Tipper body builders need an adjustable link that joins the crank on a dump body's cross-shaft to the tailgate latch, one on each side of the truck. Levers and latches never come out quite alike. A fitter must therefore set the link's length with both ends already pinned, draw the gate tight and lock the setting. A glance must show him whether the link is wound out too far. It works for years in mud, spray and vibration, and gets grease at service. It mostly pulls, but it also pushes when the latch is thrown open.

Depots stock inch hardware, and their fitters carry spanners up to 1 inch. The maker is a drop forge with a small machine shop. Its hammers take pieces up to 250 mm long, and its one welder works by hand, without preheating.

| Need | Target or limit |
|---|---|
| Volume | 5,000 links a year |
| Length between pin centres | Any setting from 460 to 520 mm |
| Speed of setting | 10 mm in three turns or fewer |
| Pull | 14 kN without permanent stretch; no break below 56 kN |
| Push | 3 kN without buckling |
| Mass | 1.6 kg at most |
| Room between the end joints | 50 mm diameter for everything that stays on the link |
| Crank end | Lever 16 mm thick with a 16 mm hole; its heel sweeps 60 mm from the pin centre towards the link |
| Latch end | Two cheeks 21 mm apart on a 3/4 inch clevis pin (18.82 to 18.95 mm); 20 mm free beyond the pin centre |
| Works cost | Under 18 euros |

---

**What the latch asks of the link**

The crank is a single plate, so the link needs a fork there. The latch has two cheeks, so it needs an eye at that end. I rate the link at 15.6 kN, about a tenth above the 14 kN asked. The 56 kN breaking load sets the rod:

- 1/2-13 thread has a stress area of 92 mm²: 56,000 / 92 = 609 MPa, too much for plain steel.
- 5/8-11 has 0.785 × (15.875 − 0.974 × 2.309)² = 146 mm²: 56,000 / 146 = 384 MPa. Plain S355 breaks at 470 MPa or more.
- 3/4 inch is stronger, but scaling a 1.4 kg link by section gives 1.4 × (0.75 / 0.625)² = 2.0 kg, over the limit.

So both rods are 5/8 inch.

**Setting it with both ends pinned**

| Choice | Option | Result |
|---|---|---|
| Threads | One thread and a swivel | 2.31 mm a turn; 10 mm takes 4.3 turns |
| | Fine pair, 5/8-18, opposite hands | 2.82 mm a turn; 3.5 turns |
| | **Coarse pair, 5/8-11, opposite hands** | 4.62 mm a turn; 2.2 turns |
| Body | Tapped hexagon tube | Hides the rod tips and holds mud |
| | Two bars welded to two tapped blocks | Four hand-welded joints in the load path, 20,000 a year |
| | **One-piece open frame** | Tips in sight, no welds |
| Fork end | Fork and rod forged in one | About 300 mm long; the hammers take 250 |
| | **Short forged yoke on a bar stud** | Yoke about 150 mm long; the stud is cut from bar |

A ratchet handle would save the spanner, but it would stay on the link and not fit inside 50 mm.

**Window, rods and stroke**

The stroke is the window's length, provided both rods reach equally far into it. The window is 78 mm long. The tips meet at 287 mm (crank pin to stud tip) + 165 mm (eye centre to tip) = 452 mm. With the rods evened out to a whole turn, both bosses stay full up to 529 mm. That leaves 8 mm spare at the short end and 9 mm at the long end.

Each boss is 25 mm long. With a tip level with the window's end, its 1.6 mm chamfer and the 0.3 mm countersink leave 23 mm of thread engaged.

The rails are 7.5 mm wide at the parting and 18 mm high, about 114 mm² each after draft and rounding. At the rated load they see 15,600 / 228 = 68 MPa in direct tension. The body sweeps about 39 mm as it turns. Its bosses are hexagons 24.8 mm across flats, for a 1 inch spanner as forged.

**Keeping the setting**

The lead angle is atan(2.309 / (π × 14.38)) = 2.9°, so greased threads hold under steady load. Against vibration, one jam nut on the eye bolt tightens against the faced end of the boss. One is enough because the pinned ends cannot turn: locking the body to one rod locks both.

**A fork deep enough for the crank's heel**

The stud's end stands 74 mm from the pin centre, 14 mm clear of the heel's sweep. The ears leave a 17.5 mm gap for the 16 mm lever, and the arms behind them stand 20.5 mm apart.

Each ear is 8.7 mm thick and 30.2 mm across, with 7.2 mm of metal beyond the hole. Tearing out shears 4 × 7.2 × 8.7 = 250 mm². At 56 kN that is 224 MPa, against about 280 MPa for S355 in shear.

**Fixing the stud in the yoke**

A 5/8-18 thread carries the pull through about 31 mm of the yoke's boss. Its stress area is 165 mm², so this joint is stronger than the running thread. The thread's run-out seats in the boss's mouth and leaves 25 mm of stud standing in the fork.

A weld on top of that end bridges to both arms. It only stops the stud from turning when the body is turned. The left-hand thread starts 37 mm outside the boss, away from the heat.

**Steels and routes for 5,000 a year**

| Piece | Material | Route and what it asks of the shape |
|---|---|---|
| Yoke | S355, oiled | Drop forged with the fork flat, normalised, blasted; boss faced and tapped, ears milled and drilled in line. Draft on the arms, 2 mm of stock on the ears' faces |
| Stud | S355, oiled | Sawn from bright bar; ends centred and threaded. Stock diameter throughout |
| Body | C45, blackened | Drop forged, normalised, blasted; ends faced, drilled and tapped. 5° draft outside, 7° in the window, parting through the hexagons' corners |
| Eye bolt | C45, blackened | Drop forged, normalised, blasted; shank turned and threaded, eye drilled. The ball and round shank give their own draft |
| Weld | ER70S-6 wire | MIG by hand from one open side |
| Jam nut, clevis pin, cotter | Steel | Bought |

S355 goes where the weld is, because it needs no preheat at this size. C45 goes where nothing is welded; it is stronger and wears better in the eye and the running threads. The cost aim keeps the stud at bar diameter, leaves most forged surfaces as they are, and rules out a bush and grease nipple in the eye.

**Bought parts**

- Clevis pin 5/8 × 1-7/8 inch, 15.7 mm in a 15.875 mm hole.
- Split cotter 1/8 × 1 inch.
- Hexagon nut 5/8-11.

**Order of assembly**

1. Screw the stud home in the yoke, shield its coarse thread, weld, clean and oil.
2. Run the nut up the eye bolt and grease the threads.
3. Screw the body onto the stud, left-handed, then the eye bolt into the body.
4. Fit the clevis pin and cotter; they come out again for fitting to the truck, where a new cotter goes in.
5. On the truck, even out the rods in the window before pinning the ends. Then set the length with the body and tighten the nut.

**Check against the brief**

| Target | Verdict |
|---|---|
| 5,000 a year | Not shown. The routes suit it (three forgings, one bar part, one short weld), but machining and welding hours per link must be set against the shop's capacity |
| 460 to 520 mm | Met: 452 to 529 mm with the rods evened out |
| 10 mm in three turns | Met: 2.2 turns |
| 14 kN without stretch | To be tested. Thread 107 MPa at 15.6 kN. Clevis pin about 187 MPa in bending (7,800 N × 9.1 mm / 380 mm³), and its steel grade is not fixed |
| No break below 56 kN | To be tested. Ears about 70 kN (250 mm² × 280 MPa), stud thread 69 kN (146 mm² × 470 MPa); the pin sees 28,000 N × 9.1 mm / 380 mm³ = 670 MPa in nominal bending, where plain steel bends for good and may break, so a stronger grade must be fixed before its pull test |
| 3 kN push | Met: a 13 mm thread core over all 520 mm buckles at π² × 210,000 × 1,400 / 520² = 10.7 kN |
| 1.6 kg | Met: 1.4 kg |
| 50 mm room | Met: about 39 mm at the body, √(34.9² + 30.2²) = 46 mm across the ears' corners. The clevis pin, 52 mm over all, lies in the joint itself |
| Crank end | Met: 1.5 mm side clearance, 14 mm at the heel |
| Latch end | Met: eye 19 mm thick, 17 mm radius, 0.15 to 0.28 mm play on the pin |
| Wound out too far, seen at a glance | Met: a tip just leaving the window still has 23 mm engaged |
| Under 18 euros | Not costed: forging, machining, welding and bought parts must be priced before release |
| Years in mud, spray and vibration | Not shown. A lasting coating must be chosen, thread fatigue worked out from the truck's load cycles, and the nut's hold and the eye's wear tested |

**Weak spots I accept, and one still open**

- As assembled at 455 mm, the stud reaches 75 mm into the window and the eye bolt only fills its boss. Pinned like that, the link shortens by 3 mm and cannot lengthen with both bosses full. The fitter must first wind the stud out and the eye bolt in by 16 turns each.
- Nothing stops the rods from screwing right out. The open window is the only warning.
- The clevis pin has 7.2 mm of end float.
- The eye has no bush, and the oiled and blackened surfaces depend on grease and oil in service. I can't accept that yet: it stays open until the coating is settled and the eye's wear tested.
- The forging dies need a try-out before the preforms are settled.

design.py (build123d, millimetres) builds the pieces and their assembly, and ends with product, the parts list, where each made piece names the folder of its shop programs. Its other words: bodies: what moves as one, the first standing still; joins: how the copies of a body hold; joints: a tree, each at 0 in the pose drawn; after: joints that move first; holds_by: the pair that keeps a setting, or hand, or load; stops: copies that meet at the end of a range; order: each copy with the way it comes from, and how far; show: about six seconds of the product at work; stands: false if it is held, hung or bolted down; mounted: what a wall, door or bench holds; set: formed after fitting; comes_out: pulls right out; part_of: the larger machine; carries: the load of its use; yearly: how many are made in a year; spec: the ratings, loads, sizes and flows of such a product.

FILE: design.py
"""Turnbuckle link for the tailgate latch of a dump body. Rods and forgings lie along their own X; forgings part at Z = 0."""
from math import radians, sqrt, tan

from build123d import *


ROD_D, PITCH = 15.875, 25.4 / 11  # 5/8-11 UNC, classes 2A and 2B
FINE_PITCH = 25.4 / 18
WORKING_LOAD = 15600
TIP_CHAMFER, MOUTH_D, HOLE_BREAK = 1.6, 16.5, 0.4  # the centre holes that stay in both tips are not drawn
DRAFT, DRAFT_IN, EDGE_R, BLEND_R, END_STOCK = 5, 7, 2, 3, 1.5  # all forgings

# Body
BODY_L, BOSS_AF = 128, 24.8  # as forged +0.6/-0.3, for a 1 inch spanner
FRAME_L, FRAME_W, FRAME_H, FRAME_R = 96, 37.5, 18, 15
RAIL_W, RAIL_R, WINDOW_L = 7.5, 2, 78
PANEL_L, PANEL_W, PANEL_DEPTH, PANEL_R, PANEL_DRAFT, PANEL_X = 14, 7.5, 0.8, 1, 10, 52.5

# Eye bolt
EYE_D, EYE_T, EYE_EDGE_R = 34, 19, 1.5
EYE_BORE = 19.1  # runs on the truck's 3/4 inch clevis pin, ASME B18.8.1 (18.82 to 18.95)
NECK_D, NECK_L, NECK_R, NECK_TAPER = 18, 22, 3, 3
EYE_L, EYE_THREAD_L = 165, 136  # the tip is level with the window's end

# Stud
STUD_L, STUD_THREAD_L, TAIL_CHAMFER = 213, 118, 1
STUD_PROUD = 25  # into the fork, as a bed for the weld

# Yoke and its weld
YOKE_L, YOKE_BOSS_D, YOKE_BOSS_L, YOKE_MOUTH_D, YOKE_RIM_R = 132, 27, 33, 19, 3
EAR_D, EAR_GAP, EAR_SPAN, EAR_HOLE = 30.2, 17.5, 34.9, 15.875
EAR_STOCK, EAR_EDGE_R, EAR_BLEND_R = 2, 1.5, 2.5
FORK_W, FORK_R, FORK_ROOT_T = 34.5, 12, 7.5
ARM_T, ARM_H, ARM_CROWN, ARM_R = 7, 23, 2.5, 1.2
WELD_L, WELD_W, WELD_H = 31, 28, 13
WELD_ROOT = 4  # above the axis, where the grooves beside the stud are still 4 wide
WELD_CORNER_R, WELD_EDGE_R, WELD_CROWN_R = 6, 5, 60
CRATER_R, CRATER_DEPTH, CRATER_LEAN = 6, 0.8, (-2, -5, 0)
RIPPLES, RIPPLE_R, RIPPLE_DEPTH = (5, 8, 11), 2, 0.3

# Pin, cotter and nut
PIN_D, PIN_L, PIN_CHAMFER = 15.7, 47.6, 0.8  # 5/8 x 1-7/8 inch, ASME B18.8.1
PIN_HEAD_D, PIN_HEAD_H, PIN_HEAD_R, PIN_ROOT_R = 20.6, 4.8, 1.2, 0.4
PIN_HOLE, PIN_GRIP = 3.6, 43.6
COTTER_D, COTTER_LOOP_R, COTTER_SLIT, COTTER_LEGS = 3, 1.7, 0.1, (10, 8.5)  # 1/8 x 1 inch, ASME B18.8.1
COTTER_WRAP, COTTER_SPREAD = 130, 30
NUT_AF, NUT_H = 23.8, 13.9  # 5/8-11, ASME B18.2.2

# The setting: how far the stud reaches into the window, and how the pieces are turned
STUD_IN = 75
BODY_ROLL, NUT_ROLL, EYE_ROLL, PIN_ROLL = -13, -16, 25, 20

AXIS_Z = EAR_D / 2
ROOT_X = YOKE_L - YOKE_BOSS_L
STUD_X = ROOT_X - STUD_PROUD
BODY_X = STUD_X + STUD_L - STUD_IN + WINDOW_L / 2
NUT_X = BODY_X + BODY_L / 2
EYE_X = BODY_X + WINDOW_L / 2 + EYE_L
BOSS_L = (BODY_L - WINDOW_L) / 2
PIN_FLOAT = PIN_GRIP - COTTER_D / 2 - EAR_SPAN
# The stud is screwed home until its thread's run-out seats in the yoke's mouth
TAIL_THREAD_L = STUD_PROUD + YOKE_BOSS_L - (YOKE_MOUTH_D - ROD_D) / 2
EVEN_TURNS = STUD_IN / 2 // PITCH  # the stud out and the eye bolt in by as many, and both reach equally far into the window


def off_parting(edge):
    return edge.center().Z > 0.1


def half_boss(section, start, end, radius):
    """The upper half of a forged boss along X: both ends lean back from the parting, and its edges are rounded."""
    with BuildPart() as boss:
        extrude(section, amount=end)
        split(bisect_by=Plane.XY)
        split(bisect_by=Plane((start, 0, 0), z_dir=(1, 0, -tan(radians(DRAFT_IN)))))
        split(bisect_by=Plane((end, 0, 0), z_dir=(-1, 0, -tan(radians(DRAFT)))))
        fillet(boss.edges().filter_by(off_parting), radius)
    return boss.part


def body_forging():
    """A frame of two rails between two hexagon bosses, each with a sunk panel."""
    with BuildSketch(Plane.YZ) as hexagon:
        RegularPolygon(BOSS_AF / 2, 6, major_radius=False)
    with BuildPart() as forging:
        with BuildSketch():
            RectangleRounded(FRAME_L, FRAME_W, FRAME_R)
        extrude(amount=FRAME_H / 2, taper=DRAFT)
        with BuildSketch():
            RectangleRounded(FRAME_L - 2 * RAIL_W, FRAME_W - 2 * RAIL_W, FRAME_R - RAIL_W)
        extrude(amount=FRAME_H, taper=-DRAFT_IN, mode=Mode.SUBTRACT)
        fillet(forging.edges().group_by(Axis.Z)[-1], RAIL_R)
        add(half_boss(hexagon.sketch, WINDOW_L / 2, BODY_L / 2 + END_STOCK, EDGE_R))
        fillet(forging.edges(Select.NEW).filter_by(off_parting), BLEND_R)
        with BuildSketch(Plane.XY.offset(BOSS_AF / 2 - PANEL_DEPTH)), Locations((PANEL_X, 0)):
            RectangleRounded(PANEL_L, PANEL_W, PANEL_R)
        extrude(amount=2 * PANEL_DEPTH, taper=-PANEL_DRAFT, mode=Mode.SUBTRACT)
        split(bisect_by=Plane.YZ)
        mirror(about=Plane.YZ)
        mirror(about=Plane.XY)  # the underside is like the top
    return forging.part


def make_body():
    """Faced at both ends and tapped."""
    with BuildPart() as body:
        add(body_forging())
        for end in (Plane.YZ, Plane.ZY):  # right-hand at +X, left-hand at -X
            split(bisect_by=end.offset(BODY_L / 2), keep=Keep.BOTTOM)
            with Locations(end.offset(BODY_L / 2)):
                CounterSinkHole(ROD_D / 2, MOUTH_D / 2, BODY_L / 2, 90)
    return body.part


def eye_blank(length):
    """A ball with two flats on a round shank."""
    with BuildPart() as blank:
        with BuildSketch() as outline:
            Circle(EYE_D / 2)
            Rectangle(length, NECK_D, align=(Align.MAX, Align.CENTER))
            fillet(outline.vertices().group_by(Axis.X)[1], NECK_R)
            split(bisect_by=Plane.ZX)
        revolve(axis=Axis.X)
        for flat in (Plane.XY, Plane.YX):
            split(bisect_by=flat.offset(EYE_T / 2), keep=Keep.BOTTOM)
        fillet(blank.faces().filter_by(Plane.XY).edges(), EYE_EDGE_R)
    return blank.part


def make_eye_bolt():
    with BuildPart() as bolt:
        add(eye_blank(NECK_L))
        with BuildSketch():
            Polygon((-EYE_L, 0), (-NECK_L, 0), (-NECK_L, NECK_D / 2), (-NECK_L - NECK_TAPER, ROD_D / 2),
                    (TIP_CHAMFER - EYE_L, ROD_D / 2), (-EYE_L, ROD_D / 2 - TIP_CHAMFER), align=None)
        revolve(axis=Axis.X)
        with Locations(Plane.XY.offset(EYE_T / 2), Plane.YX.offset(EYE_T / 2)):
            CounterSinkHole(EYE_BORE / 2, EYE_BORE / 2 + HOLE_BREAK, EYE_T / 2, 90)
    return bolt.part


def make_stud():
    with BuildPart() as stud:
        with BuildSketch(Plane.YZ):
            Circle(ROD_D / 2)
        extrude(amount=STUD_L)
        chamfer(stud.edges().sort_by(Axis.X)[-1], TIP_CHAMFER)
        chamfer(stud.edges().sort_by(Axis.X)[0], TAIL_CHAMFER)
    return stud.part


def half_fork():
    """The upper half of a U of round-backed arms on a round boss, without the ears."""
    inner, outer, back = FORK_W / 2 - ARM_T, FORK_W / 2, ROOT_X + FORK_ROOT_T
    with BuildSketch(Plane.YZ) as disc:
        Circle(YOKE_BOSS_D / 2)
    with BuildPart() as blank:
        with BuildSketch(Plane.YZ) as section:
            with BuildLine():
                crown = TangentArc((outer, 0), (outer - ARM_CROWN, ARM_H / 2), tangent=(-tan(radians(DRAFT)), 1))
                Polyline(crown @ 1, (inner + ARM_H / 2 * tan(radians(DRAFT_IN)), ARM_H / 2), (inner, 0), (outer, 0))
            make_face()
            fillet(section.vertices().group_by(Axis.Y)[-1], ARM_R)
        with BuildLine():
            FilletPolyline((0, outer), (back, outer), (back, -outer), (0, -outer), radius=FORK_R)
        sweep()
        add(half_boss(disc.sketch, ROOT_X, YOKE_L + END_STOCK, YOKE_RIM_R))
        fillet(blank.edges(Select.NEW).filter_by(off_parting), BLEND_R)
    return blank.part


def yoke_forging():
    """With the ears, which have draft and stock on their four faces."""
    with BuildPart() as forging:
        with BuildSketch(), Locations((0, (EAR_SPAN + EAR_GAP) / 4)):
            Rectangle(2 * EAR_D, (EAR_SPAN - EAR_GAP) / 2 + 2 * EAR_STOCK)
        extrude(amount=EAR_D, taper=DRAFT)
        with BuildSketch(Plane.ZX):
            Circle(EAR_D / 2)
        extrude(amount=EAR_SPAN, mode=Mode.INTERSECT)
        fillet(forging.edges().filter_by(GeomType.LINE, reverse=True), EAR_EDGE_R)
        mirror(about=Plane.XZ)
        add(half_fork())
        fillet(forging.edges(Select.NEW).filter_by(off_parting), EAR_BLEND_R)
        mirror(about=Plane.XY)
    return forging.part


def make_yoke():
    """The boss faced and tapped, the ears milled and drilled."""
    with BuildPart() as yoke:
        add(yoke_forging())
        for face in (Plane.YZ.offset(YOKE_L), Plane.XZ.offset(EAR_SPAN / 2), Plane.ZX.offset(EAR_SPAN / 2)):
            split(bisect_by=face, keep=Keep.BOTTOM)
        Box(2 * EAR_D, EAR_GAP, 2 * EAR_D, mode=Mode.SUBTRACT)
        with Locations(Plane.ZX.offset(EAR_SPAN / 2)):  # chamfered under the pin's head
            CounterSinkHole(EAR_HOLE / 2, EAR_HOLE / 2 + HOLE_BREAK, EAR_SPAN, 90)
        with Locations(Plane.YZ.offset(YOKE_L)):
            CounterSinkHole(ROD_D / 2, YOKE_MOUTH_D / 2, YOKE_BOSS_L + STUD_PROUD, 90)
    return yoke.part


def make_weld_fill():
    """The MIG weld that locks the stud: it lies on the stud's end and bridges to both arms, with ripples round its crater."""
    middle = STUD_X + WELD_L / 2
    crown = (middle, 0, WELD_H - WELD_CROWN_R)
    with BuildPart() as weld:
        with BuildSketch(), Locations((middle, 0)):
            RectangleRounded(WELD_L, WELD_W, WELD_CORNER_R)
        extrude(amount=WELD_CROWN_R)
        with Locations(crown):
            Sphere(WELD_CROWN_R, rotation=(90, 0, 0), mode=Mode.INTERSECT)
        fillet(weld.faces().sort_by(Axis.Z)[-1].edges(), WELD_EDGE_R)
        split(bisect_by=Plane.XY.offset(WELD_ROOT))
        with Locations(Location(crown, CRATER_LEAN)):
            with Locations((0, 0, WELD_CROWN_R - CRATER_DEPTH + CRATER_R)):
                Sphere(CRATER_R, rotation=(90, 0, 0), mode=Mode.SUBTRACT)
            for ring in RIPPLES:
                with Locations((0, 0, sqrt((WELD_CROWN_R - RIPPLE_DEPTH + RIPPLE_R)**2 - ring**2))):
                    Torus(ring, RIPPLE_R, mode=Mode.SUBTRACT)
        add(half_fork(), mode=Mode.SUBTRACT)
        with Locations((STUD_X, 0, 0)):
            add(make_stud(), mode=Mode.SUBTRACT)
    return weld.solids().sort_by(SortBy.VOLUME)[-1]


def make_clevis_pin():
    """Along Z from under its head."""
    with BuildPart() as pin:
        Cylinder(PIN_HEAD_D / 2, PIN_HEAD_H, align=(Align.CENTER, Align.CENTER, Align.MAX))
        fillet(pin.edges().filter_by(GeomType.CIRCLE), PIN_HEAD_R)
        Cylinder(PIN_D / 2, PIN_L, align=(Align.CENTER, Align.CENTER, Align.MIN))
        fillet(pin.edges().filter_by_position(Axis.Z, -0.01, 0.01).sort_by(SortBy.LENGTH)[0], PIN_ROOT_R)
        chamfer(pin.edges().sort_by(Axis.Z)[-1], PIN_CHAMFER)
        with Locations(Location((0, 0, PIN_GRIP), (90, 0, 0))):
            Hole(PIN_HOLE / 2)
    return pin.part


def make_cotter():
    """Half-round wire folded into a loop and two legs, which are spread; along Y, about the middle of the pin."""
    half, slit = PIN_D / 2, COTTER_SLIT / 2
    loop = half + COTTER_D + COTTER_LOOP_R
    with BuildPart() as cotter:
        for side, leg in zip((1, -1), COTTER_LEGS):
            with BuildLine():
                eye = JernArc((0, -loop - COTTER_LOOP_R), (side, 0), COTTER_LOOP_R, side * COTTER_WRAP)
                neck = Spline(eye @ 1, (side * slit, -half), tangents=[eye % 1, (0, 1)])
                shank = Line(neck @ 1, (side * slit, half))
                bend = JernArc(shank @ 1, (0, 1), COTTER_D, -side * COTTER_SPREAD)
                Line(bend @ 1, bend @ 1 + (bend % 1) * leg)
            with BuildSketch(Plane.YZ), Locations((-loop - COTTER_LOOP_R, 0)):
                Circle(COTTER_D / 2)
                Rectangle(COTTER_D, COTTER_D, align=(Align.MIN, Align.CENTER), mode=Mode.SUBTRACT)
            sweep()
    return cotter.part


def make_jam_nut():
    with BuildPart() as nut:
        with BuildSketch(Plane.YZ):
            RegularPolygon(NUT_AF / 2, 6, major_radius=False)
        extrude(amount=NUT_H)
        with BuildSketch():  # the bore and both 30 degree chamfers
            Polygon((0, ROD_D / 2), (NUT_H, ROD_D / 2), (NUT_H, NUT_AF / 2),
                    (NUT_H / 2, NUT_AF / 2 + NUT_H / 2 * tan(radians(60))), (0, NUT_AF / 2), align=None)
        revolve(axis=Axis.X, mode=Mode.INTERSECT)
    return nut.part


def on_axis(distance, roll=0):
    """A place on the link's axis, which runs along +Y from the clevis pin."""
    return Location((0, distance, AXIS_Z), (0, roll, 90))


def thread(male, start, end, pitch=PITCH, left=False):
    return {"male": male, "d": ROD_D, "pitch": pitch, "left": left, "from": [start, 0, 0], "to": [end, 0, 0]}


def turned(travel):
    """Degrees for a travel along a thread."""
    return 360 * travel / PITCH


if __name__ == "__main__":
    pin_place = Location((-EAR_SPAN / 2 - PIN_FLOAT, 0, AXIS_Z), (0, 90, -PIN_ROLL))
    assembly = Compound(children=[
        on_axis(0) * make_yoke(),  # Yoke-1
        on_axis(STUD_X) * make_stud(),  # Stud-1
        on_axis(0) * make_weld_fill(),  # Weld fill-1
        on_axis(BODY_X, BODY_ROLL) * make_body(),  # Body-1
        on_axis(NUT_X, NUT_ROLL) * make_jam_nut(),  # Jam nut-1
        on_axis(EYE_X, EYE_ROLL) * make_eye_bolt(),  # Eye bolt-1
        pin_place * make_clevis_pin(),  # Clevis pin-1
        pin_place * Location((0, 0, PIN_GRIP)) * make_cotter(),  # Cotter-1
    ])

product = {
    "name": "Tailgate turnbuckle link",
    "yearly": 5000,
    "part_of": "tailgate latch of a dump body",
    "pieces": {
        "Yoke": {"folder": "yoke", "material": "structural steel S355", "finish": "#38393b oiled steel",
                 "threads": [thread(False, ROOT_X, YOKE_L, FINE_PITCH)]},
        "Stud": {"folder": "stud", "material": "structural steel S355", "finish": "#38393b oiled steel",
                 "threads": [thread(True, 0, TAIL_THREAD_L, FINE_PITCH), thread(True, STUD_L - STUD_THREAD_L, STUD_L, left=True)]},
        "Body": {"folder": "body", "material": "steel C45", "finish": "blackened steel",
                 "threads": [thread(False, WINDOW_L / 2, BODY_L / 2), thread(False, -BODY_L / 2, -WINDOW_L / 2, left=True)]},
        "Eye bolt": {"folder": "eye_bolt", "material": "steel C45", "finish": "blackened steel",
                     "threads": [thread(True, -EYE_L, EYE_THREAD_L - EYE_L)]},
        "Clevis pin": {"bought": "clevis pin 5/8 x 1-7/8 inch, ASME B18.8.1, yellow zinc", "material": "steel",
                       "finish": "#a88f55 zinc steel", "grams": 83},
        "Jam nut": {"bought": "hexagon nut 5/8-11 UNC, ASME B18.2.2", "material": "steel", "finish": "#54452f phosphated steel",
                    "grams": 32, "threads": [thread(False, 0, NUT_H)]},
        "Cotter": {"bought": "split cotter pin 1/8 x 1 inch, ASME B18.8.1", "material": "steel", "finish": "zinc steel",
                   "grams": 2, "set": True},
        "Weld fill": {"bought": "MIG filler ER70S-6, as deposited", "material": "mild steel S235", "finish": "steel", "grams": 28},
    },
    "bodies": {
        "fork": ["Yoke-1", "Stud-1", "Weld fill-1"],
        "body": ["Body-1"], "eye": ["Eye bolt-1"], "nut": ["Jam nut-1"], "pin": ["Clevis pin-1", "Cotter-1"],
    },
    # The yoke's thread carries the load, and the MIG weld keeps the stud from turning in it
    "joins": [["Weld fill-1", "Yoke-1", "weld"], ["Weld fill-1", "Stud-1", "weld"]],
    # As drawn the stud is right in and the eye bolt right out. They are evened out before the link is pinned to its levers;
    # from there the body gives the window's length of stroke, two pitches a turn, with both bosses full.
    "joints": [
        {"name": "adjust", "type": "screw", "on": "fork", "moves": "body", "at": [0, BODY_X, AXIS_Z], "axis": [0, -1, 0],
         "pitch": -PITCH, "range": [turned(STUD_IN - WINDOW_L), turned(STUD_IN + BOSS_L + PITCH)], "comes_out": True},
        {"name": "eye", "type": "screw", "on": "body", "moves": "eye", "at": [0, NUT_X, AXIS_Z], "axis": [0, 1, 0],
         "pitch": PITCH, "range": [-turned(WINDOW_L), turned(BOSS_L + PITCH)], "comes_out": True,
         "after": {"lock": turned(WINDOW_L + PITCH), "adjust": turned(STUD_IN)}, "holds_by": ["Jam nut-1", "Body-1"]},
        # From the boss to the thread's run-out; with the eye bolt taken out, the nut also comes off its tip
        {"name": "lock", "type": "screw", "on": "eye", "moves": "nut", "at": [0, NUT_X, AXIS_Z], "axis": [0, 1, 0],
         "pitch": PITCH, "range": [0, turned(EYE_THREAD_L - PITCH - BOSS_L - NUT_H)]},
        # End float with the cotter in; with the cotter drawn, the pin pulls right out
        {"name": "pin", "type": "turn-slide", "on": "fork", "moves": "pin", "at": [0, 0, AXIS_Z], "axis": [1, 0, 0],
         "range": [0, PIN_FLOAT]},
    ],
    "stops": [
        {"joint": "adjust", "at": turned(STUD_IN - WINDOW_L), "between": ["Eye bolt-1", "Stud-1"]},
        {"joint": "eye", "at": -turned(WINDOW_L), "between": ["Eye bolt-1", "Stud-1"]},
        {"joint": "lock", "at": 0, "between": ["Jam nut-1", "Body-1"]},
        {"joint": "pin.slide", "at": 0, "between": ["Cotter-1", "Yoke-1"]},
        {"joint": "pin.slide", "at": PIN_FLOAT, "between": ["Clevis pin-1", "Yoke-1"]},
    ],
    "order": [
        {"put": ["Yoke-1"]},
        {"put": ["Stud-1"], "from": [0, 1, 0], "travel": 65},
        {"put": ["Weld fill-1"], "from": [0, 0, 1], "travel": 20},  # laid molten, from the torch's side
        {"put": ["Body-1"], "from": [0, 1, 0], "travel": 110},
        {"group": "eye end", "steps": [{"put": ["Eye bolt-1"]}, {"put": ["Jam nut-1"], "from": [0, -1, 0], "travel": 45}]},
        {"put": ["@eye end"], "from": [0, 1, 0], "travel": 30},
        {"put": ["Clevis pin-1"], "from": [-1, 0, 0], "travel": 50},
        {"put": ["Cotter-1"], "from": [0, -1, tan(radians(PIN_ROLL))], "travel": 35},  # goes in straight, then is spread
    ],
    "show": [
        {"move": {"lock": (EVEN_TURNS + 2) * 360}, "seconds": 0.6},
        {"move": {"adjust": EVEN_TURNS * 360, "eye": -EVEN_TURNS * 360}, "seconds": 1},
        {"move": {"adjust": 2 * EVEN_TURNS * 360, "eye": 0}, "seconds": 2.2, "steady": True},
        {"move": {"adjust": EVEN_TURNS * 360, "eye": -EVEN_TURNS * 360}, "seconds": 2.2, "steady": True},
        {"move": {"lock": EVEN_TURNS * 360}, "seconds": 0.5},
    ],
    "carries": [{"on": ["Eye bolt-1"], "newtons": WORKING_LOAD, "way": [0, 1, 0]}],
    "stands": False,
    "mounted": ["Clevis pin-1"],
    "spec": {"grams": 1400, "loads": [{"on": "Eye bolt-1", "newtons": WORKING_LOAD, "way": [0, 1, 0], "at": [0, EYE_X, AXIS_Z]}]},
}
